**Kick-off: wheel-legged humanoid robot with lifting stand**

A university robotics group needs a full-size humanoid for its own experiments in balance, whole-body motion and handling. It stands on two legs that end in driven wheels. With it comes an electric lifting stand that holds the robot while software is tried and then lets it drive away. We will build three sets a year.

**The robot**
- 21 driven axes and human proportions, 1.5 to 1.9 m tall. It must pass a doorway 850 mm wide and 2.0 m high.
- Reach of at least 0.7 m from the shoulder, with 7 kg in each hand at full reach.
- 2 m/s on a level floor, and a 10° ramp with both loads.
- It lowers its chest by at least 350 mm and rises again with both loads.
- It can also travel bent forward with its hands on the floor.
- Tools fit a wrist flange to ISO 9409-1-31.5-4-M5.
- 48 V supply, with one hour of experiments away from the mains.

**The stand**
- At least 300 mm of lift travel, raising the wheels 100 mm clear of the floor.
- It must never press down on a robot that is standing on its own wheels.
- Floor space of 1.2 m by 0.8 m at most. One person moves it about the laboratory.

**Both**
- 150 kg together at most.
- An emergency stop on each. On the robot, one fault must not defeat the stop, and the joints must hold their position.
- Dry indoor use on smooth floors at 10 to 30 °C.
- The group's technicians do the servicing with hand tools and a bench press.

**Our means:** a prototype machine shop with fitters and an electronics bench, and regional suppliers for castings, mouldings, forgings, sheet metal, extrusions, gears, printing, machining, welding, circuit boards and coatings.

**Design reasoning**

## A 90 kg robot sets the loads

Of the 150 kg allowed, I size for 90 kg of robot. With 14 kg in the hands, the wheels carry 104 × 9.81 = 1.0 kN. I take each arm's weight at half its reach, which is on the safe side, since its heaviest drives sit near the shoulder.

| Axis | Steady need with the torso upright, N m | Drive, rated / peak |
|---|---|---|
| Waist | none; accelerates the arms | 105 / 217 |
| Hip roll | all weight on one wheel, 84 mm outside the axis: 86 | 105 / 217 |
| Hip pitch | both loads at 0.8 m and 22 kg of arms at 0.4 m, over two hips: 98 | 105 / 217 |
| Knee | 350 mm squat: 0.51 kN × 0.322 m, less about 18 for shank and wheel: 146 | 140 / 229 |
| Wheel | 10° ramp: 177 N × 0.14 m / 2 = 12 | 21 / 50 |
| Shoulder pitch, roll | 7 kg at 0.808 m and 11 kg of arm at 0.4 m: 99 | 105 / 217 |
| Arm twist | forearm level, held across: 32 | 35 / 70 |
| Elbow | 7 kg at 0.403 m, and about 4 for the forearm: 32 | 33 / 50 |
| Wrist | 7 kg held 0.1 m off axis: 7 | 10 / 20 |
| Neck, 2 | about 1 | 10 / 20 |

## Where the drives go

| Choice | Taken | Alternative | Why it loses |
|---|---|---|---|
| Joint gear | strain wave, 120 to 1 | planetary, 18 to 1 | the same 1.25 N m motor gives 21 N m; a hip needs 98 |
| Knee drive | 115 mm below the hip, with a link | on the knee axis | it is 125 mm long across a 64 mm knee, and each kilogram there has (380/115)² = 11 times the swing inertia |
| Elbow drive | roller screw inside the upper arm | rotary drive across the elbow | about 105 mm long, where the elbow is 68 wide |
| Holding the robot | two fork bars beside the torso | overhead hoist | it must clear a head raised to 1.83 m, and be unhooked up there |

## One cartridge for thirteen joints

Waist, hips, knees, wheels and shoulder pitch and roll share one cartridge: body 88 mm, flange 102 mm, twelve M3 on a 95 mm circle. The motor gives 1.25 × 120 × 0.7 = 105 N m. The knees use 160 to 1 for 140 N m, and the wheels the 18 to 1 planetary set. Friction under the flange takes the reaction. At 229 N m and a coefficient of 0.15, each screw must clamp with 229 / (12 × 0.15 × 0.0475) = 2.7 kN.

Waist, hip rolls and knees get a heavier output end with a 60 × 90 crossed roller ring. At a hip roll, 1.0 kN acts 100 mm ahead of the ring and the pitch drive adds 217 N m: 317 N m, against 24.3 kN × 0.075 / 2 = 910. The ring's 108 mm head can't pass the seat, so it goes on from the far side.

Both encoders sit on one board at the rear. A ring magnet shows the rotor's angle, and, except at the wheels, a thin rod through the hollow shaft brings back the output's. No sensor cable crosses the gear.

Two smaller drives twist the arms, two screw actuators bend the elbows, and four bought servo actuators move wrists and neck: 13 + 2 + 2 + 4 = 21.

## A knee that never reaches dead centre

The knee bends through 131.5°. Two 56 mm cranks and a 265 mm link form a parallelogram that starts 23° from one dead centre and ends 25.5° from the other. At peak torque with a straight leg, the link carries 229 / (0.056 × sin 23°) = 10.5 kN. It pulls 37 mm beyond the middle of the drive's ring, so the ring sees 10.5 + 2 × 10.5 × 37 / 75 = 21 kN, against 24.3. The knee's inner taper bearing is tighter still, at an estimated 26 kN against 27.

The link runs beside the thigh and bends it sideways. The thigh's side walls are therefore 10 mm and its front wall 5 mm, and the knee axle is alloy steel, solid between a short bore at its cap and the thread in its end.

## An elbow that pushes

The 0.71 N m motor and 2 mm lead give 2π × 0.71 × 0.9 / 0.002 = 2.0 kN. The lever arm is 19 mm with the arm straight, 36 mm at 60° and 17 mm at 120°. The 33 N m rating is that of the shortest.

## A lift that can only raise

The carriage rests on the ball nut and isn't bolted to it. If the robot stands on its wheels, the nut runs down and leaves the carriage behind. Two 275 mm rods keep the nut from turning, and a sensor then bars the downward run. Four eyes on the torso hang on the 30 mm fork bars with 2 mm of play. With two pins drawn, the robot rolls off forward.

## Materials and processes at three sets a year

No injection mould or casting pattern pays at this number, so nearly all shapes come from bar, plate, tube and powder.

| Pieces | Material | Process, and what it asks |
|---|---|---|
| Drive housings, hubs, retainers | 7075 | turned; bearing seat and pilot in one chucking where possible |
| Rotor shafts, clamp rings | C45 | turned |
| Hub washers, knee axles, crank pins | 42CrMo4 | turned from quenched and tempered bar |
| Thighs, shanks, hip rings and hangers, pelvis, cranks, forearms | 7075 | milled; pocket corners keep a cutter's radius |
| Upper arms | 7075 | turned and bored, then milled |
| Torso frame plates | 6061 | laser cut, drive seats bored |
| Push tubes | phosphor bronze | turned |
| Torso and forearm covers, guards, head shells | PA12 | powder printed; most outer pieces are painted |
| Visor | PETG | drawn hot over a tool |
| Stand frame | S235 | sawn, cut, bent, welded; rail seats milled 1 mm deep afterwards |

Motors, gears, bearings, brakes, battery, computer, rails, ball screw and castors are bought.

## Power, cables and stopping

A 48 V, 23 Ah pack stands in the back of the torso. It feeds ten fused pairs. One hybrid cable runs down each branch from drive to drive, in open loops at shoulders and hips.

The robot's stop button drops two relay channels. Either one removes the gate supply and opens the main contactor, and the spring brakes close. A knee's brake holds 1 N m × 160 = 160 N m, against 146 in the 350 mm squat; those of hips and shoulders hold 120, against 99 at most with the torso upright. The knee's narrow margin must be proved with both loads.

## Assembly and service

Drives are built on the bench and slid into limbs and torso plates. The legs are completed next and hung under the torso frame; the torso covers, head and arms follow. A standard cartridge comes out with hand tools once its link and any covers over it are off. A heavy one must first lose its output end. Stators and rotors are bonded, so a failed motor is exchanged with its housing and shaft. The elbow's rotor is pressed in against an anvil that backs the thrust bearing's inner ring.

## Check against the brief

| Target | Verdict |
|---|---|
| 21 axes; 1.5 to 1.9 m tall | met: 21; 1.71 m. Shoulders at 82 % and hips at 52 % of the height are human proportions, but the shoulders are broader than a person's; the group must say whether that will do |
| Doorway 850 mm × 2.0 m | met: about 730 mm over the shoulder bumpers |
| Reach 0.7 m | met: 405 + 262 + 141 = 808 mm to the hand's wheel axle; a tool in its place must reach 33 mm beyond the flange |
| 7 kg a hand | to be tested; the arm drives suffice only narrowly and on estimated weights, with 99 of 105 N m at the shoulder and 32 of 33 at the elbow, so arm and forearm must be weighed first; the bought wrist's tilting capacity is open |
| 2 m/s; 10° ramp | 2.4 m/s and 12 of 21 N m by calculation; balance to be tested |
| 350 mm squat with loads | travel met, 442 mm; at 146 N m the loaded knee is above its continuous rating, so this is short-time duty, whose length must be worked out from the motor's heating |
| Hands on the floor | to be tested; the arm reaches 847 mm from the shoulder to the tip wheel's tread, so legs and torso must bring the shoulder that low. With the wheels under the hips, the joint limits keep it above 0.9 m; the wheels must stand further back, and a way down without a fall must be worked out before release |
| Wrist flange | missed in part: four M5 on 31.5 mm, but no centring recess or pin hole; the wrist actuator's flange must get both to the standard before release, and its maker has to say whether there is room |
| One hour | to be tested; 1.1 kWh allows 1.1 kW on average |
| Lift 300 mm, wheels 100 mm clear | met: 370 and 120 mm |
| No downward push | missed in part: the motor can't push down, but about 10 kg of carriage then rests on the robot. Before release, springs must carry that weight and the rails' friction, and a stop must keep the empty carriage from rising off its rails; it must then be pushed down by hand |
| Stand 1.2 × 0.8 m | met: 1.06 × 0.69 m with castors swung out |
| One person moves the stand | to be tested |
| 150 kg | to be weighed; estimates run from 130 to 143 kg |
| Stops | two channels on the robot, a latching button on the stand; to be tested with faults |
| Service | to be tested |
| 48 V; dry rooms at 10 to 30 °C | 48 V met; heat in motors and drivers to be tested |

One danger I don't accept. A robot that is stopped while it balances off the stand locks its joints and falls over. Before release, barriers must keep people out of its fall, and a second stop, worked from outside them, must drop both relay channels, since the robot's own button is on its back. The model doesn't yet have any of the changes required before release: it still lacks these barriers and the second stop, the carriage's springs and stop, and the wrist flange's centring recess and pin hole.

I accept these weak spots:
- The hands are forks with wheels and can't grip, so handling needs a tool in their place.
- The stand is too wide for the robot's doorway head-on, and must be pushed through sideways.
- A hip rolled inward alone meets the other leg at about 14°, though its drive allows 23°.
- On the stand, a knee bent alone brings its wheel against the front cross tube within 10°, so software must limit both.
- The knee bearing has little reserve at peak torque. This one stays open: its load must be worked out exactly before release, and the peak torque lowered or the bearing enlarged if it exceeds 27 kN.
- The battery's plug is keyed, but no diode guards against reversal.
- Several press and pilot fits are closer than ordinary shop scatter and must be gauged.

design.py (build123d, millimetres) builds the pieces and their assembly, and ends with product, the parts list, where each made piece names the folder of its shop programs. Part 1 of 5:

FILE: design.py
"""Wheel-legged humanoid with 21 driven axes, on its electric lifting stand. x is forward, y is the robot's left."""

import math
from bisect import bisect
from collections import defaultdict
from dataclasses import dataclass, replace
from functools import cache
from itertools import accumulate

from build123d import *


# ---- Skeleton
WHEEL_D, TRACK = 280, 444
THIGH, SHANK = 380, 380
THIGH_LEAN, SHANK_LEAN = 9.5, 4  # degrees from upright, knee forward
LEG_Y, HIP_Y = 130, 138
KNEE_DRIVE = 115  # below the hip axis
SPINE_X = -45  # waist axis and shoulder line
SHOULDER_Y, SHOULDER_Z = 252, 1410
ARM_SPLAY, ELBOW_BEND = 4, 21
UPPER_ARM, FOREARM, HAND = 405, 262, 141
NECK_X, NOD_Z = -10, 1575
KNEE_X, KNEE_Z = SHANK * math.sin(math.radians(SHANK_LEAN)), WHEEL_D / 2 + SHANK * math.cos(math.radians(SHANK_LEAN))
HIP_X, HIP_Z = KNEE_X - THIGH * math.sin(math.radians(THIGH_LEAN)), KNEE_Z + THIGH * math.cos(math.radians(THIGH_LEAN))

# ---- Screws and fits
PITCH = {2.5: 0.45, 3: 0.5, 4: 0.7, 5: 0.8, 6: 1, 8: 1.25, 10: 1.5, 12: 1.75}
CLEAR = {2.5: 2.9, 3: 3.4, 4: 4.5, 5: 5.5, 6: 6.6, 8: 9}
HEAD_D = {2.5: 4.5, 3: 5.5, 4: 7, 5: 8.5, 6: 10, 8: 13}
KEY_AF = {2.5: 2, 3: 2.5, 4: 3, 5: 4, 6: 5, 8: 6}
SINK_D = {3: 6, 4: 7.5, 5: 9, 6: 11, 8: 14}
SLIP, TIGHT, PRESS, BOND = 0.03, 0.01, 0.04, 0.05  # on diameter: pilots, m5 and N6 bearing seats (twice that from 40 up), pressed pins, bonded seats
LEAD_IN = 0.5
HUB_DOWEL, DOWEL, DOWEL_SEAT, RING_DOWEL = (4, 10), (6, 16), 0.6, (12, 12)  # diameter and length; the share of a pin that is pressed in

# ---- Joint drives. z runs from the seat of the large drive's flange toward the output
REAR = -6  # rear face of every motor housing
PLATE_Z, BRAKE_Z, BRAKE_END, BOARD_Z, BOARD_T = -8.5, -9.5, -20.5, -24, 1.6
SPIGOT_WALL, PLATE_BOSS, CAP_PILOT = 1.2, 32, 3  # the end plate's rings that centre it in the housing, and the cap on it
BRAKE_D, BRAKE_PCD, BOARD_D = 52, 44, 52
PHASE_PITCH, BRIDGE_Y = 12.5, -9  # on the driver board
LEAD_SOCKET = (20.4, -8)  # under the board: the brake's, and on the other side the thermistor's
LAND_Z, GAP_PAD = -27.4, (37, 6, 1)  # cooling land of cap and lid over the bridge, and the pad between them
SOCKET_W, SOCKET_Y, SOCKET_H, SOCKET_POLES, PLUG_END = 18.65, 19, 7.4, 10, 12.6  # its Molex Micro-Fit 3.0 header, by its pegs; from there to the end of the plug
TAIL_ROWS, TAIL, TAIL_L, TAIL_HOLE = (-4.32, -7.32), 0.64, 3.18, 1.02  # its square solder tails, from the pegs
BOOT_W, BOOT_END, CABLE_X = 19, 22, 4.5  # the plug's boot, and its two cables
LEAD_R, LEAD_ANGLE, LEAD_WINDOW = 22.5, 240, (7.2, 16)  # way of the motor's leads and plug through end plate and brake
PHASE_PLUG, PHASE_PINS, PHASE_HOLE, PHASE_LEAD = (5.2, 12, 13), 3.5, 1.8, 1.75  # Amass MR30, mated; leads of 1 mm2 in PTFE
CAP_D, CAP_BORE, CAP_FLANGE, CAP_END, CAP_WALL = 65, 61, 2, -33, 1.5
LID_D, LID_BORE, LID_END = 55.5, 52.6, -30.5  # over the small drives' boards
PORT_W, PORT_Y, PORT_Z = 23, 10, -31  # notch in cap and lid for the plug, toward y; height of the cables
RING_Z = -11.5
ROTOR_BEARING = (15, 24, 5)  # 6802
BRAKE_SEAT, BRAKE_FLAT, ROTOR_END = 12, 5.2, -22.5
POLE_RING, OUTPUT_MAGNET = (10, 20, 1.5), (3, 2)  # the rotor's ring turns inside the header's tails; the fields of its 20 poles cancel on the axis, where the output's magnet is read
ROD_D, ROD_L, ROD_BUSH = 4, 91, (6, 4)  # the bush guides the rod in the rotor's end, and keeps the grease in
HUB_D, HUB_PCD, HUB_SCREWS, HUB_PILOT, HUB_GRIP, LINK_T = 60, 50, 8, 1.5, 4, 11
RETAINER_LIP, RETAINER_COLLAR, NIP, SEAL_D, SEAL_T = 4, 1.5, 0.15, 66, 3  # the retainer stands NIP off the housing, more than the ring's width may lack
WASHER_SPIGOT, HUB_NIP = 2.5, 0.03
MODULE, RING_TEETH, BARREL_D = 0.7, 84, 65.9  # the wheel's planetary set
STAGES = [(24, 3, 32.5, 38.5), (28, 4, 42.5, 52)]  # teeth of the sun, number of planets, and where their teeth begin and end
STAGE_RATIOS = [1 + RING_TEETH / stage[0] for stage in STAGES]


@dataclass(frozen=True)
class Drive:
    """Sizes of one kind of drive: housing, frameless motor, reducer and output bearing."""
    small: bool
    body: float
    flange: float
    flange_pcd: float
    flange_screws: int
    stator: float
    stack: float
    winding: float  # end winding, each side
    rim: float  # bare rim of the stack
    air_gap: float  # stator bore
    rotor_bore: float
    plate_pcd: float
    plate_m: float
    plate_screws: int
    spline_d: float
    spline_w: float
    tie_pcd: float
    tie_screws: int
    m: float  # tie screws
    ratio: int
    teeth_d: float
    cup: float
    boss_d: float
    boss_t: float
    boss_bore: float
    boss_pcd: float
    boss_screws: int
    boss_m: float  # flexspline screws, as the reducer's maker asks
    boss_l: float
    recess: float  # for their heads
    nose: float
    cam_hub: float
    cam_hub_l: float
    bearing: tuple = (40, 65, 10)  # crossed roller
    shoulders: tuple = (44, 60)  # for its inner and outer ring
    hub_t: float = 9
    stack_z = property(lambda d: REAR + 2 + d.winding)
    stack_end = property(lambda d: d.stack_z + d.stack)
    floor = property(lambda d: d.stack_end + d.winding + 1)
    spline_z = property(lambda d: d.floor + ROTOR_BEARING[2] + 1)
    spline_end = property(lambda d: d.spline_z + d.spline_w)
    boss_z = property(lambda d: d.spline_end + d.cup)
    bearing_z = property(lambda d: math.ceil(d.boss_z) + 3)
    bearing_end = property(lambda d: d.bearing_z + d.bearing[2])
    housing_end = property(lambda d: d.bearing_end - RETAINER_COLLAR - NIP)
    retainer_end = property(lambda d: d.bearing_end + RETAINER_LIP + SEAL_T)
    face = property(lambda d: d.bearing_end + d.hub_t)
    link = property(lambda d: d.face - HUB_PILOT)  # where the driven link begins


LARGE = Drive(small=False, body=88, flange=102, flange_pcd=95, flange_screws=12, stator=70, stack=18, winding=5, rim=2, air_gap=51, rotor_bore=40, plate_pcd=79, plate_m=3, plate_screws=12,
              spline_d=85, spline_w=10, tie_pcd=75, tie_screws=12, m=4, ratio=120, teeth_d=63.5, cup=21.8, boss_d=40, boss_t=5.3, boss_bore=20, boss_pcd=30, boss_screws=8,
              boss_m=6, boss_l=30, recess=6.2, nose=11, cam_hub=25, cam_hub_l=5.2)
SMALL = Drive(small=True, body=64, flange=84, flange_pcd=77, flange_screws=8, stator=50, stack=14, winding=4, rim=1.6, air_gap=35, rotor_bore=26, plate_pcd=58, plate_m=2.5, plate_screws=4,
              spline_d=60, spline_w=6.5, tie_pcd=54, tie_screws=12, m=3, ratio=100, teeth_d=43.2, cup=21.4, boss_d=27, boss_t=3.6, boss_bore=11, boss_pcd=19, boss_screws=6,
              boss_m=5, boss_l=25, recess=5.2, nose=8, cam_hub=19, cam_hub_l=4.6)
HEAVY = replace(LARGE, bearing=(60, 90, 13), shoulders=(67, 83), hub_t=13, boss_l=35, recess=8.2)  # waist and hip roll, which the hip pitch torque tilts: its ring bears 24.3 kN, or 900 N m
KNEE = replace(HEAVY, ratio=160)
ELBOW = replace(SMALL, stack=20)
SMALL_SEAT, SMALL_TIE_SEAT = 51, 49  # the small drive's flange is at its output end
HEAVY_D, HEAVY_NECK, HEAVY_TIE_SEAT, HEAVY_PCD = 108, 57, 59, 98  # the heavy drive's head begins beyond its seat; its tie screws lie under the ring, and its retainer has screws of its own
HEAVY_SHOULDER = 2  # of the hub, on the inner ring
SERVO_D, SERVO_L, SERVO_OUT, SERVO_PCD, SERVO_FLANGE_PCD = 46, 50, 53, 36, 31.5  # wrists and neck; flange to ISO 9409-1-31.5-4-M5

# ---- Legs
DRUM_W, DRUM_R = 56, LARGE.flange / 2
LIMB_FRONT, LIMB_WALL, RIB, WINDOW_R = 27, 5, 4.5, 3.2
THIGH_WALL = 10  # the thigh's sides, which the knee link loads off centre
THIGH_OVERCUT = 0.5  # of its front windows, past the channel's floor
THIGH_BACK, KNEE_W, SHANK_W, SHANK_FOOT_W, SHANK_END, SHANK_BACK = -46, 42, 64, 48, -282, -20
POSTS, POST_R = [(x, -KNEE_DRIVE / 2) for x in (-36, 36)], 13
KNEE_BEARING, KNEE_PCD, KNEE_SCREWS, KNEE_CAP_D, KNEE_CAP_T = (20, 42, 15), 38, 10, 52, 5  # 32004, back to back
KNEE_RACE, KNEE_CUP_W = (39.5, 34), 12
KNEE_COLLAR, KNEE_AXLE_END, KNEE_FLOOR = 26, 71, 8  # the axle's collar and its closed sleeve fill the fork's bores, and bear on the inner rings
KNEE_HOLLOW = 20  # the axle is solid from here to its thread
KNEE_SHIM = (13, 19, 0.5)  # DIN 988, between the axle's end and the sleeve's floor
KNEE_SLEEVE_END = KNEE_AXLE_END + KNEE_SHIM[2] + KNEE_FLOOR
KNEE_DOWEL, KNEE_DOWEL_PCD, KNEE_BOSS_D, KNEE_GRIP = (5, 16), 44, 54, 16  # between crank and shank
CHEEK_BEARING, CHEEK_Z = (65, 85, 10), 15  # 6813, and how far it sits behind the drive's flange seat
CHEEK_HOLES, INNER_CHEEK_HOLES = (80, 16, 7), (92.5, 16, 3.5)  # pitch circle, number, diameter
# The cranks stand 23 degrees off dead centre when the leg is straight, and 25.5 in a full squat, so that 229 N m put 10.5 kN on the link at most:
#   21 kN on the drive's ring (24.3 static) and 26 kN on the knee's inner bearing (27)
CRANK, CRANK_LEAD = 56, 23
CRANK_ANGLE = THIGH_LEAN + SHANK_LEAN + CRANK_LEAD  # from the thigh
CRANK_T, CRANK_BOSS, CRANK_PIN, PIN_SEAT, PIN_HEAD, BUSH_D, BUSH_COLLAR, EYE_D, EYE_W, PIN_L = 12, 13.5, 16, 22, 26, 18, 24, 32, 12.2, 14.4
TRUNK_D, BUS_D, CLIP_FOOT = 8, 6, 2
THIGH_CLIP, PELVIS_CLIP = (-2.5, 12.2, -261), (-62, 22, 11)  # cable clips, the thigh's in a crossing of its ribs
SHANK_RIB, TIE_Y, TIE_LOOP = [(-98, -22), (-168, -19), (-238, -16)], (24.3, 22.1), (12.8, 6.2)  # height and x of the knots on the shank's rear rib; between them the cable is tied to it
PAD_Z, PAD_SIZE = -77, (54, 38, 8)
HORN_D, HORN_FACE, HORN_CHEEK, HORN_SCREW, HORN_SEAT = 84, 82, 16, 63, 34  # face and screws are measured from the axis of the ring that it holds
HORN_SPAN, HORN_DOWELS, HORN_LEDGE = 8, 18, 2  # from its middle to screws and dowels; what their flat leaves of each cheek's foot
TANG_W, TANG_SCREWS, CARRIER_W = 36, (-250, -271), 36
TYRE_W, BEAD_D, BEAD_W, RIM_D, RIM_WEB, RIM_PCD, RIM_SCREWS = 76, 165, 56, 194, 8, 154, 6  # 6.5 inch bead seat
PELVIS_Z, PELVIS_T, HANGER_SCREWS, HANGER_DOWELS = 966, 22, [(x, z) for x in (-22, 22) for z in (16, 44)], [(0, 9), (0, 47)]
KNEE_SEAT_Y, HIP_SEAT_Y, WHEEL_SEAT_Y = LEG_Y + DRUM_W / 2, HIP_Y - DRUM_W / 2, LEG_Y
ROLL_SEAT_X = HIP_X - HORN_FACE - HEAVY.link
LINK_JOG = (LEG_Y - SHANK_W / 2 - CRANK_BOSS) - (KNEE_SEAT_Y - KNEE.link)

# ---- Torso
FRAME_Y, FRAME_T, FRAME_BACK, FRAME_FRONT, FRAME_LOW, FRAME_TOP = 96, 12, -165, 35, 1000, 1480
WAIST_SEAT_Z, BASE_DOWELS = PELVIS_Z + PELVIS_T + HEAVY.link, (-134, 4)
SHELF_Z, SHELF_T, TRAY_T, TRAY_LOW, TRAY_TOP = 1125, 10, 5, 1088, 1400
BASE_SCREWS, SHELF_SCREWS, TOP_SCREWS, TRAY_SCREWS = (-150, -65, 20), (-150, -50), (-100, 5), (1150, 1270, 1385)
BATTERY_X, BATTERY_SIZE, BATTERY_SCREWS = -95, (130, 176, 212), [(x, y) for x in (-50, 50) for y in (-70, 70)]
SWITCH_Z, SWITCH_SIZE = 1185, (64, 26, 18)  # the battery's panel
FORK_Y, FORK_Z, FORK_D, FORK_TIP, FORK_PLAY = 200, 1115, 30, 95, 2
LOCK_X, LOCK_D, LOCK_LIFT = -94, 6, 48  # pins that keep the robot on the forks
REST_X, REST_T, REST_SCREWS = (-110, -8), 12, (1042, 1100)
COMPUTER_AT, COMPUTER_SIZE, COMPUTER_SCREWS = (0, 1255), (120, 150, 45), [(y, z) for y in (-50, 50) for z in (-20, 65)]
POWER_AT, POWER_SIZE, POWER_T, POWER_SCREWS, POWER_POST = (0, 1322), (190, 100), 2, [(y, k * z) for y, z in ((-90, 44), (-2, 30), (90, 44)) for k in (-1, 1)], 8
# Along the lower or upper edge of the power board, and the poles of a Micro-Fit header
TERMINALS = {"battery plus": (-12, -1, 0), "battery minus": (8, -1, 0), "resistor": (23, -1, 0), "left leg": (66, -1, 20), "right leg": (-66, -1, 20), "converter": (38, -1, 6), "waist": (-34, -1, 12),
             "left arm": (66, 1, 12), "right arm": (-66, 1, 12), "left elbow": (40, 1, 12), "right elbow": (-40, 1, 12), "neck": (14, 1, 12), "stop": (-12, 1, 4)}
PEG_D, PEG_INSET, SMALL_PEG_INSET, PIN_PITCH, PEG_FROM_PIN, COMPUTER_POLES = 3, 8.7, 4.68, 3, 2.15, 20  # Molex Mega-Fit and Micro-Fit headers
CABLE_WAYS, WAIST_WAY, CABLE_WAY_D = (78, (1175, 1245)), 1109, 24
CONTACTOR_AT, CONVERTER_AT, IMU_X, EAR_T = (-40, 1195), (42, 1195), 22, 3.5
RESISTOR_Y, RESISTOR_SIZE, RESISTOR_SCREWS = 70, (38, 100, 20), [(0, -58), (0, 58)]  # in open air under the waist plate, which cools it and shields the battery
FAN_X, FAN_SIZE, FAN_PITCH = 2.5, (60, 25), 50  # it lies flat under the computer, and blows up into the duct
DUCT_Z, DUCT_H, DUCT_WALL, DUCT_NOSE, DUCT_TOP, DUCT_SCREWS = 1145, 22, 2, 62, 1190, [(y, 1151) for y in (-38, 38)]
# Covers: height, half width, back, front
CHEST = [(1105, 133, -180, 72), (1160, 141, -185, 88), (1228, 151, -190, 107), (1296, 160, -192, 123), (1355, 162, -192, 122), (1416, 160, -188, 112), (1464, 150, -174, 78), (1503, 134, -152, 44)]
BELLY = [(992, 126, -150, 64), (1030, 128, -160, 67), (1070, 130, -170, 69), (1104.5, 132, -178, 71)]
FACET, CROWN, CREASE_R = (30, 36), 6, 24  # the facet between front and side, across and deep; bulge of the front
WALL, SEAM = 3, 0.6
CHEST_SEAM = [(81, 1228), (132, 1180)]  # half width and height of its corners
SIDE_LOW, SIDE_FRONT, BELLY_BACK = 1150, 40, 12
BADGE_Z, BADGE_D, BADGE_RING = 1354, 66, 88
VENTS = [(1066, 150), (1050, 140), (1034, 126), (1018, 104)]
CHEST_SCREWS, MIDRIFF_SCREWS, BACK_SCREWS, BELLY_SCREWS = [(20, 1240), (22, 1440)], [(-28, 1166), (22, 1166)], [(-150, 1175), (-150, 1420)], [(24, 1022), (24, 1090)]
COVER_BOSS, COVER_GRIP = 14, 4
NECK_HOLE, STOP_AT, ARM_WAY = 130, (0, 1410), (-114, 1400)
COLLAR_W, COLLAR_SCREWS = 104, (-16, 16)

# ---- Arms; z is measured from the shoulder centre, and from the elbow in the forearm
ROLL_SEAT, RING_D, RING_BACK, RING_FRONT, TEAL_D, TEAL_L, TEAL_SLOT = 45, 116, -24, 85, 108, 34, 16
YOKE_R, YOKE_SCREWS = 35, (-48, -22)
RING_WAY, YOKE_CLIPS, CLIP_SPAN, GUARD_CLIP, ARM_CLIP = 71, (-46, -4), 6, 76, -109.5  # the cables' hole in the ring, and their clips before and after each axis
YOKE_Y, YOKE_X = FRAME_Y + LARGE.link - SHOULDER_Y, ROLL_SEAT - LARGE.link
GUARD_X, GUARD_W, GUARD_R, GUARD_POSTS, BUMPER_W, BUMPER_TOP, BUMPER_BAR = 31, 132, 111, (-10, 10), 17, 36, 8
TOP_GUARD_X, TOP_GUARD_R, STRIP_SIZE = 8, GUARD_R + 20, (9, 84, 3)  # the strips on its front and rear edge
TWIST_Z = -HORN_FACE - SMALL.link
ARM_TOP, ARM_BORE, ARM_BORE_END, ARM_D, ARM_SLOT, ELBOW_W, EAR_R = TWIST_Z + SMALL_SEAT, 70, -279, 102, 44, 68, 19
NECK_HOLES, ARM_PORT, ARM_PORT_D, ARM_PLUG_D = [(x, -124) for x in (-14, 14)], (39.5, 0, -119), 20, 26
PLUG_SLOT, HOME_SENSOR, SENSOR_SIZE = 40, (12, 22), (4, 12)  # the sensor, from the elbow
VANE_R, VANE_ANGLE, VANE_SIZE, VANE_POCKET = 24.5, 140, (18, 9, 1), 0.8  # its steel target in the forearm's cheek, which it sees at a gap of 0.8 from 90 degrees of bend on
TRUNNION, TRUNNION_Z, TRUNNION_BUSH, TRUNNION_PIN = (2, -233), 8, (8, 10, 5.5), 24  # in the arm; in the actuator
LEVER, LEVER_ANGLE, LEVER_SLOT, LEVER_FLOOR, LEVER_PIN = 36, 53, 17, 9, 8
ELBOW_BEARING, THRUST_BEARING = (12, 28, 8), (15, 32, 13)  # 6001, 3002
ELBOW_COLLAR = (15, (ELBOW_W - ARM_SLOT) / 2 + 1)  # the axle's collar and its sleeves fill the prongs' bores and the room between the inner rings
THRUST_Z, NOSE_D, NOSE_PCD = ELBOW.floor + 1.5, 48, 40
ELBOW_SCREW_D, ELBOW_LEAD, ELBOW_SCREW_END, PUSH_L, PUSH_BORE, PUSH_FLOOR = 10, 2, 134, 86.5, 12.5, 7.5
ELBOW_NUT, NUT_THREAD, NUT_TAPPED = (24, 18), (22, 1, 10), 12  # the roller nut's body; diameter, pitch and length of the thread on its end, and its depth in the push tube
SPINE_W, FOOT_T, SLEEVE_SCREWS = 14, 8, (-82, -180)
SLEEVE = [(-260, 26, 27), (-235, 29, 31), (-205, 33, 35), (-160, 39, 43), (-120, 43, 47), (-90, 43, 47), (-60, 40, 44)]  # height, half width, half depth
HAND_D, HAND_BORE, HAND_FLAT, TIP_WHEEL, HAND_CASTOR_Z = 60, 42, 29, (78, 32), -68
PRONG_Y, WHEEL_PIN = HAND_BORE / 2 + 0.25, (8, 50)

# ---- Head: height, half width, back, front
HEAD = [(1508, 20, 20, 64), (1518, 37, -12, 77), (1536, 54, -46, 87), (1570, 70, -76, 98), (1620, 80, -92, 102), (1660, 76, -87, 93), (1685, 62, -71, 74), (1703, 40, -48, 48), (1712, 14, -20, 16)]
EAR_AT, EAR_Y, EAR_D, EAR_SCREWS = (-8, 1631), 66, 92, (-16, 16)
VISOR = [(0, 1619), (36, 1632), (69, 1665), (65, 1646), (43, 1602), (41, 1562), (20, 1536)]  # half of its outline
VISOR_X, VISOR_Z = 77, 1600  # where that outline stands, and the middle from which it flares
VISOR_BACK, VISOR_HALF, VISOR_ENDS, VISOR_T = 54, 62.5, (1529, 1660), 1.9  # the sheet behind it, with its glue
CROWN_SEAM, CROWN_GROOVE = [(0, -62, 26), (33, -8, 80), (47, 50, 80), (47, 90)], (1.2, 0.8)  # half of its outline, seen from 45 degrees above the face; width and depth
CAMERA_X, CAMERA_Z, CAMERA_SIZE = 48, 1608, (25, 72, 24)

# ---- Stand
TUBE, BASE_Z, STAND_SPLAY, STAND_REAR, STAND_LEG = 40, 132, 17, (-400, 293), 550
MAST_X, MAST_Y, MAST_TOP, MAST_WALL, DECK_T = -285, 245, 1355, 5, 4
CROSS_X, TIE_Z, CASTOR_AT, CASTOR_PAD = (-170, MAST_X), (380, 670), (-22, 510), 15
BRACE_D, BRACE_R, BRACE_Z, BRACE_BACK, BRACE_FOOT, HANDLE_Z, HANDLE_D, HANDLE_L = 30, 60, 950, -450, 293, 1035, 25, 140
RAIL_Z, RAIL_L, RAIL_W, RAIL_PITCH, BLOCK_Z, BLOCK_L, BLOCK_H, BLOCK_HOLES = 590, 760, 15, 60, (985, 1070), 60, 28, 26  # profile rail size 15
FACING = 1  # the seats of rails and blocks are milled so deep after welding
LIFT_X, LIFT_PCD, LIFT_LEAD, LIFT_SHELF_T, BOX_SIZE, NUT_SHELF_Z, LIFT_SCREW_END = -352, 100, 5, 8, (96, 124), 1075, 1238
CARRIAGE_T, NUT_SHELF_T, COUPLING_SCREWS, COUPLING_BORES, SOCKET_AT = 12, 10, (-46, -92), (12, 16), (-345, -170)
BEAM_D, BEAM_L, LIFT_RANGE = 50, 640, (-250, 120)
NUT_ROD, NUT_ROD_THREAD = (6, 275), 8  # they stay in the nut's flange when the robot stands up from the lift's lowest place
CABINET_Y, CABINET_SIZE, LIFT_STOP_AT, RIVET_NUT = -140, (120, 250, 120), (-35, 80), (7, 12)
MAST_FACE, DECK_Z, LIFT_SHELF_Z = MAST_X + TUBE / 2, BASE_Z + TUBE, TIE_Z[0] + TUBE / 2
RAIL_X, BOX_TOP = MAST_FACE - FACING, LIFT_SHELF_Z + LIFT_SHELF_T + BOX_SIZE[1]
CARRIAGE_X, CARRIAGE_ENDS = RAIL_X + BLOCK_H - FACING, (BLOCK_Z[0] - 26, FORK_Z + BEAM_D / 2)
FORK_ROOT, LIMIT_SCREWS = CARRIAGE_X + CARRIAGE_T, (-6, 6)
LIMIT_Z = [end + travel + way for end, travel, way in zip(CARRIAGE_ENDS, LIFT_RANGE, (-3, 3))]  # switches that see the carriage

X, Y, Z = Vector(1, 0, 0), Vector(0, 1, 0), Vector(0, 0, 1)
UP = (Align.CENTER, Align.CENTER, Align.MIN)
CUT, KEEP = Mode.SUBTRACT, Mode.INTERSECT


# ======== Sketches and features that many pieces share

def outline(*corners):
    """A face through corners (u, v); a third figure rounds that corner, or chamfers it if negative."""
    spots = [Vector(c[0], c[1]) for c in corners]
    if sum(a.cross(b).Z for a, b in zip(spots, spots[1:] + spots[:1])) < 0:
        spots, corners = spots[::-1], corners[::-1]
    runs = []
    for k, (p, corner) in enumerate(zip(spots, corners)):
        size = corner[2] if len(corner) > 2 else 0
        back, on = (spots[k - 1] - p).normalized(), (spots[(k + 1) % len(spots)] - p).normalized()
        half = math.acos(max(-1, min(1, back.dot(on)))) / 2
        if size > 0:
            reach = size / math.tan(half)
            runs.append([p + back * reach, p + (back + on).normalized() * (size / math.sin(half) - size), p + on * reach])
        else:
            runs.append([p - back * size, p - on * size] if size else [p])
    edges = []
    for run, following in zip(runs, runs[1:] + runs[:1]):
        if len(run) > 1:
            edges.append(Edge.make_three_point_arc(*run) if len(run) == 3 else Edge.make_line(*run))
        if (run[-1] - following[0]).length > 1e-6:
            edges.append(Edge.make_line(run[-1], following[0]))
    return Face(Wire(edges))


def mirrored(*corners):
    """The corners of an outline that is symmetric about u = 0, from those of its right half."""
    return [*corners, *[(-c[0], *c[1:]) for c in corners[::-1] if c[0]]]


def half_section(*corners):
    """The section of a turned piece; corners are (diameter, z)."""
    return Plane.XZ * outline(*[(c[0] / 2, *c[1:]) for c in corners])


def window(corners, rib=RIB, radius=WINDOW_R):
    """The opening that ribs along the sides of a convex field leave."""
    spots = [Vector(*c) for c in corners]
    inner = []
    for k, p in enumerate(spots):
        back, on = (spots[k - 1] - p).normalized(), (spots[(k + 1) % len(spots)] - p).normalized()
        q = p + (back + on) * (rib / 2 / abs(back.cross(on).Z))
        inner.append((q.X, q.Y, radius))
    return outline(*inner)


def lattice(*stations):
    """Openings between crossed ribs; each station is (v, least u, greatest u)."""
    left, right = [(s[1], s[0]) for s in stations], [(s[2], s[0]) for s in stations]
    cross = [(sum(s[1] + s[2] for s in pair) / 4, (pair[0][0] + pair[1][0]) / 2) for pair in zip(stations, stations[1:])]
    fields = [(side[k], side[k + 1], c) for k, c in enumerate(cross) for side in (left, right)]
    fields += [(left[k + 1], a, right[k + 1], b) for k, (a, b) in enumerate(zip(cross, cross[1:]))]
    return [window(f) for f in (*fields, (left[0], right[0], cross[0]), (left[-1], right[-1], cross[-1]))]


def inside_corners(sketch):
    """The re-entrant corners of a sketch's outline, where a cutter leaves its radius."""
    face = sketch.faces()[0]
    found = []
    for vertex in face.outer_wire().vertices():
        spot = Vector(vertex)
        ways = [e.tangent_at(0) if (e @ 0 - spot).length < 1e-4 else -e.tangent_at(1) for e in face.outer_wire().edges() if min((e @ t - spot).length for t in (0, 1)) < 1e-4]
        if len(ways) == 2 and ways[0].dot(ways[1]) > -0.999 and not face.is_inside(spot + (ways[0] + ways[1]).normalized() * 0.2):
            found.append(vertex)
    return found


def polar(pcd, count, start=0, z=0):
    return [Vector(pcd / 2, 0, z).rotate(Axis.Z, start + 360 * k / count) for k in range(count)]


def frame(origin, z, up):
    """The place whose z axis is z and whose y axis is up."""
    return Location(Plane(origin, x_dir=Vector(up).cross(z), z_dir=z))


def spot(place, *point):
    return (place * Location(Vector(*point))).position


def toward(place, way):
    return spot(place, way) - place.position


def holes(points, way, d, depth, mode=CUT):
    """Round holes (or bosses) from the points along way."""
    with Locations(*[Plane(p, z_dir=way) for p in points]):
        Cylinder(d / 2, depth, align=UP, mode=mode)


def tapped(points, way, m, depth):
    """Blind threads: drilled three pitches deeper than they are tapped."""
    holes(points, way, m, depth)
    holes(points, way, m - PITCH[m], depth + 3 * PITCH[m])


def sunk(points, way, m, sink, depth):
    """Counterbored clearance holes for socket screws."""
    holes(points, way, CLEAR[m], depth)
    holes(points, way, SINK_D[m], sink)


def bore(place, d, depth, both=False):
    """A fitting bore along the place's z, with a lead-in."""
    far = [(d, depth - LEAD_IN), (d + 2 * LEAD_IN, depth)] if both else [(d, depth)]
    revolve(place * half_section((0, 0), (d + 2 * LEAD_IN, 0), (d, LEAD_IN), *far, (0, depth)), Axis(place.position, toward(place, Z)), mode=CUT)


def flange_points(d=LARGE, z=0):
    return polar(d.flange_pcd, d.flange_screws, 180 / d.flange_screws, z)


def hub_points(z=0):
    return polar(HUB_PCD, HUB_SCREWS, 180 / HUB_SCREWS, z)


def hub_dowel_points(z=0):
    return polar(HUB_PCD, 2, 0, z)


def dowel_seats(points, way, dowel=DOWEL):
    """Blind holes, reamed tight, into which dowels are pressed."""
    holes(points, way, dowel[0] - SLIP, DOWEL_SEAT * dowel[1] + 1)


def drive_seat(place, width, either_side=False):
    """Bore and threads that take a large drive, which goes in along the place's z."""
    bore(place, LARGE.body, width, both=either_side)
    if width <= FRAME_T:
        holes([spot(place, p) for p in flange_points()], toward(place, Z), 3, width)
    else:
        for z, way in ((0, Z), (width, -Z))[:1 + either_side]:
            tapped([spot(place, p) for p in flange_points(z=z)], toward(place, way), 3, 7)


def hub_seat(place, thickness):
    """Pilot recess, dowel holes and sunk screw holes by which a link sits on a drive's output; z points away from the drive."""
    bore(place, HUB_D, HUB_PILOT)
    holes([spot(place, p) for p in hub_dowel_points()], toward(place, Z), HUB_DOWEL[0] + SLIP, thickness)
    sunk([spot(place, p) for p in hub_points(thickness)], toward(place, -Z), 5, thickness - HUB_PILOT - HUB_GRIP, thickness)


def make_ring(inner, outer, z, length, edge=0.0):
    with BuildPart() as ring:
        revolve(half_section((inner, z), (outer, z, -edge), (outer, z + length, -edge), (inner, z + length)), Axis.Z)
    return ring.part


def make_inner_ring(size):
    return make_ring(size[0], size[0] + 0.32 * (size[1] - size[0]), 0, size[2])


def make_outer_ring(size):
    """The outer ring with its balls or rollers and shields."""
    d, od, w = size
    race, shield = d + 0.32 * (od - d) + 0.1, od - 0.32 * (od - d)
    with BuildPart() as ring:
        revolve(half_section((race, 0.4), (shield, 0.4), (shield, 0), (od, 0, -0.3), (od, w, -0.3), (shield, w), (shield, w - 0.4), (race, w - 0.4)), Axis.Z)
    return ring.part


def make_taper_cup():
    _, od, w = KNEE_BEARING
    with BuildPart() as cup:
        revolve(half_section((KNEE_RACE[0], w - KNEE_CUP_W), (od, w - KNEE_CUP_W), (od, w, -0.3), (KNEE_RACE[1], w), (KNEE_RACE[1], w - 1)), Axis.Z)
    return cup.part


def make_taper_cone():
    """The inner ring with its rollers and cage."""
    (d, _, w), (large, small) = KNEE_BEARING, (race - BOND for race in KNEE_RACE)
    with BuildPart() as cone:
        revolve(half_section((d, 0), (d + 11, 0), (d + 11, w - KNEE_CUP_W), (large, w - KNEE_CUP_W), (small, w - 1), (d + 7, w - 1), (d + 7, w), (d, w)), Axis.Z)
    return cone.part


def make_screw(m, length, shoulder=None):
    """ISO 4762 socket screw, or with shoulder (d, length) an ISO 7379 shoulder screw."""
    head, high = (HEAD_D[m], m) if not shoulder else (1.6 * shoulder[0], 0.7 * shoulder[0])
    neck = [(m, 0)] if not shoulder else [(m, -shoulder[1]), (shoulder[0], -shoulder[1]), (shoulder[0], 0)]
    with BuildPart() as screw:
        revolve(half_section((0, -length), (m, -length, -0.12 * m), *neck, (head, 0), (head, high, -0.1 * m), (0, high)), Axis.Z)
        with BuildSketch(Plane.XY.offset(high)):
            RegularPolygon(KEY_AF[m] / 2, 6, major_radius=False)
        extrude(amount=-0.55 * high, mode=CUT)
    return screw.part


def make_set_screw(m, length):
    with BuildPart() as screw:
        revolve(half_section((0, -length), (m, -length, -0.12 * m), (m, 0), (0, 0)), Axis.Z)
        with BuildSketch():
            RegularPolygon(m / 4, 6, major_radius=False)
        extrude(amount=-0.45 * m, mode=CUT)
    return screw.part


def make_pull_dowel(d, length):
    """ISO 8735 dowel pin; the thread by which it is drawn out is at z = length, and is left smooth"""
    with BuildPart() as pin:
        add(make_ring(0, d, 0, length, 0.6))
        holes([(0, 0, length)], -Z, 0.55 * d, d)
    return pin.part


# ======== Lofted covers

def section(x, y0, y1, z0, z1, n, mid, slope, side):
    """The outline across X at x: y0 to y1 wide at height mid, z0 to z1 high. n: 2 an ellipse, 3 full, 6 nearly square; (above, below) if they differ. Both halves lean in from mid by slope, the draft."""
    y, half, edges = (y0 + y1) / 2, (y1 - y0) / 2, []
    for high, power in zip((z1 - mid, z0 - mid), n if isinstance(n, tuple) else (n, n)):
        if abs(high) < 1e-6:
            edges.append(Edge.make_line((x, y1, mid), (x, y0, mid)))
            continue
        lean = min(slope * abs(high), 0.6 * half)
        turns = [k * math.pi / 400 for k in range(401)]
        rise = [abs(math.sin(t)) ** (2 / power) if 0 < k < 400 else 0 for k, t in enumerate(turns)]
        fine = [Vector(x, y + (half - lean * r) * math.copysign(abs(math.cos(t)) ** (2 / power), math.cos(t)), mid + high * r) for t, r in zip(turns, rise)]
        run = [0, *accumulate((b - a).length for a, b in zip(fine, fine[1:]))]
        spots = [(bisect(run, s := run[-1] * k / 12) - 1, s) for k in range(1, 12)]
        points = [fine[0], *(fine[i] + (fine[i + 1] - fine[i]) * ((s - run[i]) / (run[i + 1] - run[i])) for i, s in spots), fine[-1]]
        ways = [Vector(0, -lean, way * high).normalized() * (run[-1] / 12) for way in (1, -1)]
        edges.append(Edge.make_spline(points, ways, parameters=list(range(13)), scale=False))
    return Wire([edges[side < 0], Edge.make_line((x, y0, mid), (x, y1, mid))] if side else edges)


def rounded(s, depth, how):
    """Rows that close the end s over depth: a "dome", a barrel about "y" or "z" (which narrows at its tip, for draft), or "flat" with an edge of that radius."""
    x, y0, y1, z0, z1, n, mid = s
    y, out = (y0 + y1) / 2, []
    for f in (0.12, 0.2, 0.3, 0.4, 0.5, 0.6, 0.7, 0.8, 0.87, 0.93, 0.97, 0.99, 1):
        fy, fz = {"dome": (f, f), "y": (1, f), "z": (f, 1 - (1 - f) ** 4 * 1.3), "flat": (1, 1)}[how]
        edge = abs(depth) * (1 - f) * (how == "flat")
        out.append((x + depth * (1 - math.sqrt(1 - f * f)), y + (y0 - y) * fy + edge, y + (y1 - y) * fy - edge, mid + (z0 - mid) * fz + edge, mid + (z1 - mid) * fz - edge, n, mid))
    return out


def even(rows):
    """Rows at even steps, on curves that pass through the given ones and never overshoot them: a loft through uneven sections bulges."""
    flat = [(*r[:5], *(r[5] if isinstance(r[5], tuple) else (r[5], r[5])), r[6]) for r in rows]
    steps = [math.hypot(b[0] - a[0], max(abs(v - u) for u, v in zip(a[1:5], b[1:5]))) for a, b in zip(flat, flat[1:])]
    rates = [[(v - u) / h for u, v in zip(a, b)] for a, b, h in zip(flat, flat[1:], steps)]
    slopes = [rates[0], *([2 * p * q / (p + q) if p * q > 0 else 0 for p, q in zip(a, b)] for a, b in zip(rates, rates[1:])), rates[-1]]
    out, count = [], min(max(round(sum(steps) / 15), 20), 40)
    for i in range(count):
        s, k = i * sum(steps) / (count - 1), 0
        while k < len(steps) - 1 and s > steps[k]:
            s, k = s - steps[k], k + 1
        t, h = s / steps[k], steps[k]
        r = [(1 + 2 * t) * (1 - t) ** 2 * a + t * (1 - t) ** 2 * h * p + t * t * (3 - 2 * t) * b + t * t * (t - 1) * h * q for a, b, p, q in zip(flat[k], flat[k + 1], slopes[k], slopes[k + 1])]
        out.append((*r[:5], (r[5], r[6]), r[7]))
    return out


def laid(rows, wall, start, end, past):
    rows = [(*r[:5], r[5] if len(r) > 5 else 2.5, r[6] if len(r) > 6 else (r[3] + r[4]) / 2) for r in rows]
    if wall:
        slope = lambda k, i: (rows[min(k + 1, len(rows) - 1)][i] - rows[max(k - 1, 0)][i]) / (rows[min(k + 1, len(rows) - 1)][0] - rows[max(k - 1, 0)][0])
        rows = [(r[0], *(r[i] + wall * math.hypot(1, slope(k, i)) * (1 if i % 2 else -1) for i in range(1, 5)), *r[5:]) for k, r in enumerate(rows)]
    for way, how in ((1, start), (-1, end)):
        first, rest = (rows[0], rows[1:]) if way > 0 else (rows[-1], rows[-2::-1])
        first = (first[0] + way * (wall if how else -past * bool(wall)), *first[1:])
        rows = ((rounded(first, way * max(how[0] - wall, 1), how[1]) if how else [first]) + rest)[::way]
    return even(rows)


def body(rows, wall=0.0, start=None, end=None, side=0, past=1.0, draft=1.5, at=Plane.XY, section=section):
    """A smooth solid along X through rows (x, y0, y1, z0, z1, n, mid); n and mid may be left off; mid = z0 (a flat bottom) is for solid bodies with square or dome ends only.
    start, end: (depth, "dome", "y", "z" or "flat") closes that end inside the first or last x, round or with an edge radius, and the next row lies further in than depth; None cuts it square and leaves it open.
    With wall: the room inside, which runs past an open end. side: 1 or -1 gives only what lies above or below mid; a room then reaches 1 past it, so that a half shell is the one less the other. at: where X, Y and Z lie."""
    rows = [(*r[:6], r[6] - side * bool(wall)) for r in laid(rows, wall, start, end, past)]
    near = [(rows[max(k - 1, 0)], rows[min(k + 1, len(rows) - 1)]) for k in range(len(rows))]
    steep = [min(math.hypot(1, max(abs(b[1] - a[1]), abs(b[2] - a[2])) / (b[0] - a[0])), 4) for a, b in near]
    return Solid.make_loft([at * section(*r, math.tan(math.radians(draft)) * s, side) for r, s in zip(rows, steep)])


def faceted(x, y0, y1, back, front, *_):
    """The section of the torso: a crowned front, a facet at each corner of it, flat sides."""
    corners = mirrored((y1, back, 45), (y1, front - CROWN - FACET[1], CREASE_R), (y1 - FACET[0], front - CROWN, CREASE_R), (0, front + 1, 700))
    return Plane.YZ.offset(x) * outline(*corners).outer_wire()


UPRIGHT = Plane((0, 0, 0), x_dir=Z, z_dir=X)


def upright(rows, full=2):
    """Rows of height, half width, back and front as body() takes them on the plane UPRIGHT."""
    return [(z, -half, half, back, front, full) for z, half, back, front in rows]


def slab(x=(-500, 500), y=(-500, 500), z=(-500, 2000)):
    return Solid.make_box(x[1] - x[0], y[1] - y[0], z[1] - z[0], Plane((x[0], y[0], z[0])))


# ======== Joint drives but for flange, cap and output end

def brake_points(z):
    return polar(BRAKE_PCD, 3, 30, z)


def plate_points(d, z):
    return polar(d.plate_pcd, d.plate_screws, 30, z)


def tie_points(d, z):
    return polar(d.tie_pcd, d.tie_screws, 0, z)


def boss_points(d, z):
    return polar(d.boss_pcd, d.boss_screws, 0, z)


def retainer_points(d, z):
    return flange_points(d, z) if d.small else tie_points(d, z) if d is LARGE else polar(HEAVY_PCD, d.tie_screws, 180 / d.tie_screws, z)


LEAD_WAY = Rot(0, 0, LEAD_ANGLE) * Pos(LEAD_R, 0, 0)  # its x points outward


def phase_points(z):
    return [spot(LEAD_WAY, 0, k * PHASE_PINS, z) for k in (-1, 0, 1)]


def lead_window(z, length=LEAD_WINDOW[0]):
    inner, half = -PHASE_PLUG[0] / 2 - 0.4, LEAD_WINDOW[1] / 2
    return LEAD_WAY * Pos(0, 0, z) * outline((inner, -half, 2.2), (inner + length, -half, 2.2), (inner + length, half, 2.2), (inner, half, 2.2))


def stator_seat(d):
    """Corners of the bore for the stator, from the floor to the rear face."""
    return [(d.stator - d.rim, d.floor), (d.stator - d.rim, d.stack_end), (d.stator + BOND, d.stack_end), (d.stator + BOND, REAR, -LEAD_IN)]


def make_motor_housing(d=LARGE):
    body, lip = d.body - SLIP, d.spline_z + 2.5
    rear = [(d.flange, REAR, -1), (d.flange, 0), (body, 0)] if not d.small else [(body, REAR, -LEAD_IN)]
    with BuildPart() as housing:
        revolve(half_section(*stator_seat(d), *rear, (body, lip, -0.3), (d.spline_d, lip, -0.3), (d.spline_d, d.spline_z), (21, d.spline_z), (21, d.spline_z - 1),
                             (ROTOR_BEARING[1] + SLIP, d.spline_z - 1), (ROTOR_BEARING[1] + SLIP, d.floor, -LEAD_IN)), Axis.Z)
        tapped(tie_points(d, d.spline_z), -Z, d.m, 2 * d.m + 0.5)
        tapped(plate_points(d, REAR), Z, d.plate_m, 7.5)
        if not d.small:
            holes(flange_points(), -Z, CLEAR[3], -REAR)
    return housing.part


def end_plate_blank(d):
    """The turned form of the end plate. Its bearing stands 0.2 off the shoulder, so that it is bonded where the shaft puts it."""
    pilot, top, rear = CAP_BORE - SLIP, PLATE_Z + ROTOR_BEARING[2], PLATE_Z - CAP_PILOT
    step = [(BRAKE_D, BRAKE_Z, -0.3), (BRAKE_D, PLATE_Z)] if d.small else [(BRAKE_D + 4, BRAKE_Z), (BRAKE_D + 4, rear), (pilot, rear, -0.3), (pilot, PLATE_Z)]
    return half_section((21, BRAKE_Z), *step, (d.body - SLIP, PLATE_Z), (d.body - SLIP, REAR), (d.stator + TIGHT, REAR), (d.stator + TIGHT, top, -0.2),
                        (ROTOR_BEARING[1] + SLIP, top, -LEAD_IN), (ROTOR_BEARING[1] + SLIP, PLATE_Z - 0.2), (21, PLATE_Z - 0.2))


def make_end_plate(d=LARGE):
    groove = make_ring(PLATE_BOSS, d.stator - 2 * SPIGOT_WALL, REAR + 1, ROTOR_BEARING[2])
    with BuildPart() as plate:
        revolve(end_plate_blank(d), Axis.Z)
        add(groove, mode=CUT)  # for the end winding
        holes(plate_points(d, PLATE_Z), Z, CLEAR[d.plate_m], 6)
        holes(brake_points(BRAKE_Z), Z, 2.5, 6)
        extrude(lead_window(BRAKE_Z), 8, dir=Z, mode=CUT)
    return plate.part


def rotor_rear(d):
    """Corners of a rotor shaft from its rear end to the front of the magnets."""
    seat, shoulder = ROTOR_BEARING[0] + TIGHT, PLATE_Z + ROTOR_BEARING[2]
    collar, magnets, tip, ring_end = d.rotor_bore + 3, d.rotor_bore - BOND, POLE_RING[0] - BOND, ROTOR_END + POLE_RING[2]
    return [(tip, ROTOR_END, -0.2), (tip, ring_end), (BRAKE_SEAT - BOND, ring_end, -0.3), (BRAKE_SEAT - BOND, BRAKE_Z), (seat, BRAKE_Z, -LEAD_IN), (seat, shoulder), (18, shoulder),
            (18, d.stack_z - 3), (collar, d.stack_z - 3), (collar, d.stack_z - 2), (magnets, d.stack_z - 2), (magnets, d.stack_end + 2, -LEAD_IN), (18, d.stack_end + 2)]


def make_rotor_shaft(d=LARGE):
    seat, end = ROTOR_BEARING[0] + TIGHT, d.spline_end + d.cam_hub_l
    with BuildPart() as shaft:
        revolve(half_section((ROD_D + 1, ROTOR_END + ROD_BUSH[1]), (ROD_BUSH[0], ROTOR_END + ROD_BUSH[1]), (ROD_BUSH[0], ROTOR_END), *rotor_rear(d), (18, d.floor), (seat, d.floor), (seat, d.spline_z + 1, -LEAD_IN), (d.nose - SLIP, d.spline_z + 1),
                             (d.nose - SLIP, end, -0.3), (ROD_D + 1, end)), Axis.Z)
        add(slab(x=(BRAKE_FLAT, 20), z=(ROTOR_END, BRAKE_Z - 1)), mode=CUT)  # drives the brake disc
        add(slab(x=(d.nose / 2 - 0.5, 20), z=(d.spline_z + 2, end)), mode=CUT)  # for the set screw of the wave generator, or the flat in the sun's bore
    return shaft.part


def output_seat(d):
    """Corners of the H7 bore in which the retainer clamps the crossed roller ring, which stands proud of it."""
    return [(d.bearing[1] + SLIP, d.housing_end, -LEAD_IN), (d.bearing[1] + SLIP, d.bearing_z)]


def make_bearing_housing():
    d, body, shoulder = LARGE, LARGE.body - 0.1, LARGE.shoulders[1]
    with BuildPart() as housing:
        revolve(half_section((d.spline_d, d.spline_end - 2.5, -0.3), (body, d.spline_end - 2.5, -0.3), (body, d.housing_end, -LEAD_IN), *output_seat(d),
                             (shoulder, d.bearing_z), (shoulder, d.bearing_z - 2.5), (66, d.bearing_z - 5.5), (66, d.spline_end), (d.spline_d, d.spline_end)), Axis.Z)
        holes(tie_points(d, d.spline_end), Z, CLEAR[d.m], d.face)
    return housing.part


def make_heavy_bearing_housing():
    """Its head is wider than the drive's seat, so it goes on from the far side."""
    d, body, shoulder = HEAVY, HEAVY.body - SLIP, HEAVY.shoulders[1]
    with BuildPart() as housing:
        revolve(half_section((d.spline_d, d.spline_end - 2.5, -0.3), (body, d.spline_end - 2.5, -0.3), (body, HEAVY_NECK), (HEAVY_D, HEAVY_NECK, -3), (HEAVY_D, d.housing_end, -LEAD_IN), *output_seat(d),
                             (shoulder, d.bearing_z), (shoulder, d.bearing_z - 1), (72, d.bearing_z - 1), (72, HEAVY_TIE_SEAT), (66, HEAVY_TIE_SEAT), (66, d.spline_end), (d.spline_d, d.spline_end)), Axis.Z)
        sunk(tie_points(d, d.bearing_z), -Z, d.m, d.bearing_z - HEAVY_TIE_SEAT, d.bearing_z - d.spline_end)
        tapped(retainer_points(d, d.housing_end), -Z, d.m, 9)
    return housing.part


def make_small_bearing_housing():
    d, pilot = SMALL, ARM_BORE - 0.14
    with BuildPart() as housing:
        revolve(half_section((d.spline_d, d.spline_end - 2.5, -0.3), (d.body, d.spline_end - 2.5, -0.3), (d.body, SMALL_SEAT - 4), (pilot, SMALL_SEAT - 4, -LEAD_IN), (pilot, SMALL_SEAT), (d.flange, SMALL_SEAT),
                             (d.flange, d.housing_end), *output_seat(d), (61, d.bearing_z), (61, SMALL_TIE_SEAT),
                             (47, SMALL_TIE_SEAT), (47, d.spline_end), (d.spline_d, d.spline_end)), Axis.Z)
        holes(tie_points(d, d.spline_end), Z, CLEAR[d.m], SMALL_TIE_SEAT - d.spline_end)
        holes(flange_points(d, SMALL_SEAT), Z, CLEAR[3], d.face)
    return housing.part


def make_retainer(d=LARGE):
    """Centred on the output bearing's outer ring, on which its lip presses."""
    low, top, od = d.bearing_end - RETAINER_COLLAR, d.retainer_end, d.flange if d.small else HEAVY_D if d is HEAVY else d.body - 0.1
    room = d.bearing_end + HEAVY_SHOULDER + 0.5
    relief = [(HUB_D + 1, room), (d.shoulders[0] + 2, room), (d.shoulders[1], d.bearing_end + 0.5), (d.shoulders[1], d.bearing_end)] if d is HEAVY else [(HUB_D + 1, d.bearing_end)]
    with BuildPart() as ring:
        revolve(half_section(*relief, (d.bearing[1] + 0.1, d.bearing_end), (d.bearing[1] + 0.1, low, -0.2), (od, low), (od, top, -LEAD_IN), (SEAL_D, top, -0.2), (SEAL_D, top - SEAL_T), (HUB_D + 1, top - SEAL_T)), Axis.Z)
        holes(retainer_points(d, top), -Z, CLEAR[d.m], top - low)
        holes(retainer_points(d, top), -Z, HEAD_D[d.m] + 0.3, d.m)
    return ring.part

def make_output_hub(d=LARGE):
    seat, spigot, od, well, rod = d.bearing[0] + 2 * TIGHT, d.boss_bore - SLIP, HUB_D - SLIP, d.boss_pcd + HEAD_D[d.boss_m] + 1, ROD_D + BOND
    low, land, under, floor = d.bearing_z - 6, d.bearing_z + WASHER_SPIGOT + HUB_NIP, d.bearing_end + (HEAVY_SHOULDER if d is HEAVY else 0.5), d.face - d.recess
    with BuildPart() as hub:
        revolve(half_section((0, ROTOR_END + ROD_L), (rod, ROTOR_END + ROD_L), (rod, low), (spigot, low, -LEAD_IN), (spigot, land), (seat, land, -LEAD_IN), (seat, d.bearing_end), (d.shoulders[0], d.bearing_end),
                             (d.shoulders[0], under), (od, under), (od, d.face, -LEAD_IN), (well, d.face), (well, floor), (0, floor)), Axis.Z)
        holes(boss_points(d, land), Z, CLEAR[d.boss_m], d.face)
        if d is HEAVY:
            tapped(hub_points(d.face), -Z, 5, 9)
        else:
            holes(hub_points(d.face), -Z, 5, d.hub_t)
        dowel_seats(hub_dowel_points(d.face), -Z, HUB_DOWEL)
    return hub.part


def make_hub_washer(d=LARGE):
    """Its lip clamps the output bearing's inner ring: its spigot is faced to suit the ring's width, and lands on the hub when the screws have closed HUB_NIP. Toward the cup it is as wide as the cup's boss."""
    hole, lip, spigot, top = d.boss_bore + 0.1, d.shoulders[0] + 1, d.bearing[0] - 0.1, d.bearing_z + WASHER_SPIGOT
    with BuildPart() as washer:
        revolve(half_section((hole, d.boss_z), (d.boss_d, d.boss_z), (d.boss_d, d.boss_z + 0.7), (lip, d.boss_z + 0.7), (lip, d.bearing_z), (spigot, d.bearing_z), (spigot, top, -0.3), (hole, top)), Axis.Z)
        holes(boss_points(d, d.boss_z), Z, CLEAR[d.boss_m], top - d.boss_z)
    return washer.part


def make_clamp_ring(d=LARGE):
    top, low = d.boss_z - d.boss_t, d.face - d.recess - d.boss_l
    with BuildPart() as ring:
        revolve(half_section((d.boss_bore, low), (d.boss_d, low, -LEAD_IN), (d.boss_d, top, -LEAD_IN), (d.boss_bore, top)), Axis.Z)
        holes(boss_points(d, top), -Z, d.boss_m, top - low)
    return ring.part


def make_heavy_retainer():
    return make_retainer(HEAVY)


def make_heavy_output_hub():
    return make_output_hub(HEAVY)


def make_heavy_hub_washer():
    return make_hub_washer(HEAVY)


def make_small_motor_housing():
    return make_motor_housing(SMALL)


def make_small_end_plate():
    return make_end_plate(SMALL)


def make_small_rotor_shaft():
    return make_rotor_shaft(SMALL)


def make_small_retainer():
    return make_retainer(SMALL)


def make_small_output_hub():
    return make_output_hub(SMALL)


def make_small_hub_washer():
    return make_hub_washer(SMALL)


def make_small_clamp_ring():
    return make_clamp_ring(SMALL)


def room_over_board(end, d, bosses=False):
    """Pockets for the board's parts either side of the cooling land, and the notch for the plug. Bosses bear on the board round its screws."""
    board = BOARD_Z - BOARD_T
    for floor, top, land in ((end + CAP_WALL, LAND_Z, True), (LAND_Z, board, False))[:1 + bosses]:
        with BuildSketch(Plane.XY.offset(floor)) as room:
            Circle(d / 2 - 0.15)
            if bosses:
                add([SlotCenterPoint(2 * p, p, 6, mode=Mode.PRIVATE) for p in brake_points(0)], mode=CUT)
            if land:
                with Locations((0, BRIDGE_Y)):
                    Rectangle(d, GAP_PAD[1], mode=CUT)
            fillet([v for v in room.vertices() if Vector(v).length > d / 2 - 1 and abs(v.Y) > 1], 3.2)
        extrude(room.sketch, top - floor, dir=Z, mode=CUT)
    extrude(Plane.XY.offset(end) * outline(*mirrored((PORT_W / 2, PORT_Y, 3.2), (PORT_W / 2, CAP_D))), board - end, dir=Z, mode=CUT)


def driver_cap_blank():
    od, rim, rear = CAP_D + 2 * TIGHT, LARGE.body - SLIP, PLATE_Z - CAP_FLANGE
    return half_section((0, CAP_END), (od, CAP_END, -1), (od, rear), (rim, rear), (rim, PLATE_Z), (CAP_BORE, PLATE_Z, -0.3), (CAP_BORE, LAND_Z), (0, LAND_Z))


def make_driver_cap():
    """Leads the bridge's heat to the housing. The end plate's screws pass through its flange, and so clamp and clock it. At the hip it is also the seat of the cheek's bearing."""
    with BuildPart() as cap:
        revolve(driver_cap_blank(), Axis.Z)
        room_over_board(CAP_END, CAP_BORE)
        holes(plate_points(LARGE, PLATE_Z), -Z, CLEAR[3], CAP_FLANGE)
    return cap.part


def driver_lid_blank():
    return half_section((0, LID_END), (LID_D, LID_END, -LEAD_IN), (LID_D, RING_Z), (LID_BORE, RING_Z, -0.3), (LID_BORE, BOARD_Z - BOARD_T), (0, BOARD_Z - BOARD_T))


def make_driver_lid():
    """Covers and cools a small drive's board, whose screws hold it."""
    with BuildPart() as lid:
        revolve(driver_lid_blank(), Axis.Z)
        room_over_board(LID_END, LID_BORE, bosses=True)
        holes(brake_points(LID_END), Z, CLEAR[2.5], BOARD_Z - LID_END)
    return lid.part


def make_gap_pad():
    with BuildPart() as pad:
        Box(*GAP_PAD, align=UP)
    return pad.part


def make_cap_ring():
    """Lies flat on the cap's flange, as the washer of all its screws."""
    thickness = PLATE_Z - CAP_FLANGE - RING_Z
    with BuildPart() as ring:
        add(make_ring(CAP_D + 0.4, LARGE.body, RING_Z, thickness))
        holes(plate_points(LARGE, RING_Z), Z, CLEAR[3], thickness)
    return ring.part


def make_encoder_rod():
    """A pocket in its end centres the magnet."""
    pocket, deep = OUTPUT_MAGNET[0] + BOND, OUTPUT_MAGNET[1]
    with BuildPart() as rod:
        revolve(half_section((0, deep), (pocket, deep), (pocket, 0), (ROD_D, 0), (ROD_D, ROD_L), (0, ROD_L)), Axis.Z)
    return rod.part


def peg_points(y=0, poles=SOCKET_POLES):
    """Of a Micro-Fit header: one peg in the middle, or on the longer ones two."""
    half = PIN_PITCH * (poles / 2 - 1) / 2 - PEG_FROM_PIN
    return [(0, y)] if poles <= 6 else [(half, y), (-half, y)]


def tail_columns():
    return [PIN_PITCH * (k - (SOCKET_POLES / 2 - 1) / 2) for k in range(SOCKET_POLES // 2)]


def make_driver_board():
    """It goes into the drive turned over about y."""
    with BuildPart() as board:
        Cylinder(BOARD_D / 2, BOARD_T, align=UP)
        holes(brake_points(0), Z, 2.7, BOARD_T)
        holes([(-p.X, p.Y) for p in phase_points(0)], Z, PHASE_HOLE, BOARD_T)
        holes(peg_points(SOCKET_Y), Z, PEG_D, BOARD_T)
        holes([(x, SOCKET_Y + y) for x in tail_columns() for y in TAIL_ROWS], Z, TAIL_HOLE, BOARD_T)
    return board.part


def make_bus_socket():
    """Right-angle header, keyed; it stands on z = 0 by its pegs, with its mouth toward y."""
    half = SOCKET_W / 2
    with BuildPart() as socket:
        add(slab(x=(-half, half), y=(-5.3, 4.6), z=(0, SOCKET_H)))
        add(slab(x=(1.35 - half, half - 1.35), y=(-2.4, 4.6), z=(0.9, 6.5)), mode=CUT)
        extrude(Plane.YZ * outline((1.6, SOCKET_H), (3.8, SOCKET_H), (1.6, SOCKET_H + 1.2)), 0.9, both=True)  # catch for the latch
        holes(peg_points(), -Z, PEG_D - 0.05, BOARD_T + 1, Mode.ADD)
        for y, high in zip(TAIL_ROWS, (2.2, 2.2 + PIN_PITCH)):
            with Locations(*[(x, y, -TAIL_L) for x in tail_columns()]):
                Box(TAIL, TAIL, TAIL_L + high, align=UP)
        with Locations(*[(x, y - TAIL / 2, high) for x in tail_columns()]):
            Box(TAIL, PIN_PITCH, TAIL, align=(Align.CENTER, Align.MIN, Align.CENTER))  # the upper row bends down behind the housing
    return socket.part


def make_bus_plug():
    """As it sits in its socket, latched. The trunk is spliced through in its moulded boot, so that the contacts carry only this drive's current."""
    half = SOCKET_W / 2 - 1.4
    with BuildPart() as plug:
        add(slab(x=(0.05 - half, half - 0.05), y=(-2.3, 4.6), z=(1, 6.4)))
        add(slab(x=(-half, half), y=(4.6, PLUG_END + 1), z=(0.9, 6.9)))
        extrude(Plane.YZ * outline((9.5, 6.9), (11, 6.9), (11, 8.9), (PLUG_END, 8.9), (PLUG_END, 9.9), (-0.6, 9.9), (-0.6, 8.9), (0.6, 8), (1.5, 8), (1.5, 8.9), (9.5, 8.9)), 1.6, both=True)
        with BuildSketch(Plane.XZ.offset(-BOOT_END)):
            with Locations((0, BOARD_Z - BOARD_T - PORT_Z)):
                RectangleRounded(BOOT_W, 9, 3)
        extrude(amount=BOOT_END - PLUG_END - 1)
    return plug.part


def make_phase_half(socket):
    """The socket under the board, or the plug on the motor's leads; the plug's nose stands in the socket."""
    (thick, wide, high), middle = PHASE_PLUG, BOARD_Z + 7
    with BuildPart() as half:
        with BuildSketch(Plane(LEAD_WAY).offset(middle)):
            RectangleRounded(thick, wide, 2)
        extrude(amount=BOARD_Z - middle if socket else BOARD_Z + high - middle)
        with BuildSketch(Plane(LEAD_WAY).offset(middle)):
            RectangleRounded(thick - 1.4, wide - 1.4, 1.3)
        extrude(amount=-5, mode=CUT if socket else Mode.ADD)
        if socket:
            holes(phase_points(BOARD_Z), -Z, PHASE_HOLE - 0.2, BOARD_T + 0.8, Mode.ADD)
            holes(phase_points(middle - 5), Z, 2 + PRESS, 4, Mode.ADD)
        else:
            holes(phase_points(middle - 5), Z, 2, 4.5)
    return half.part


def make_stator(d=LARGE):
    """Stack and potted windings."""
    od, coil, low, top = d.stator, d.stator - 2 * d.rim, d.stack_z - d.winding, d.stack_end + d.winding
    with BuildPart() as stator:
        revolve(half_section((d.air_gap + 2.6, low), (coil, low, -1.2), (coil, d.stack_z), (od, d.stack_z), (od, d.stack_end), (coil, d.stack_end), (coil, top, -1.2), (d.air_gap + 2.6, top),
                             (d.air_gap + 2.6, d.stack_end), (d.air_gap, d.stack_end), (d.air_gap, d.stack_z), (d.air_gap + 2.6, d.stack_z)), Axis.Z)
    return stator.part
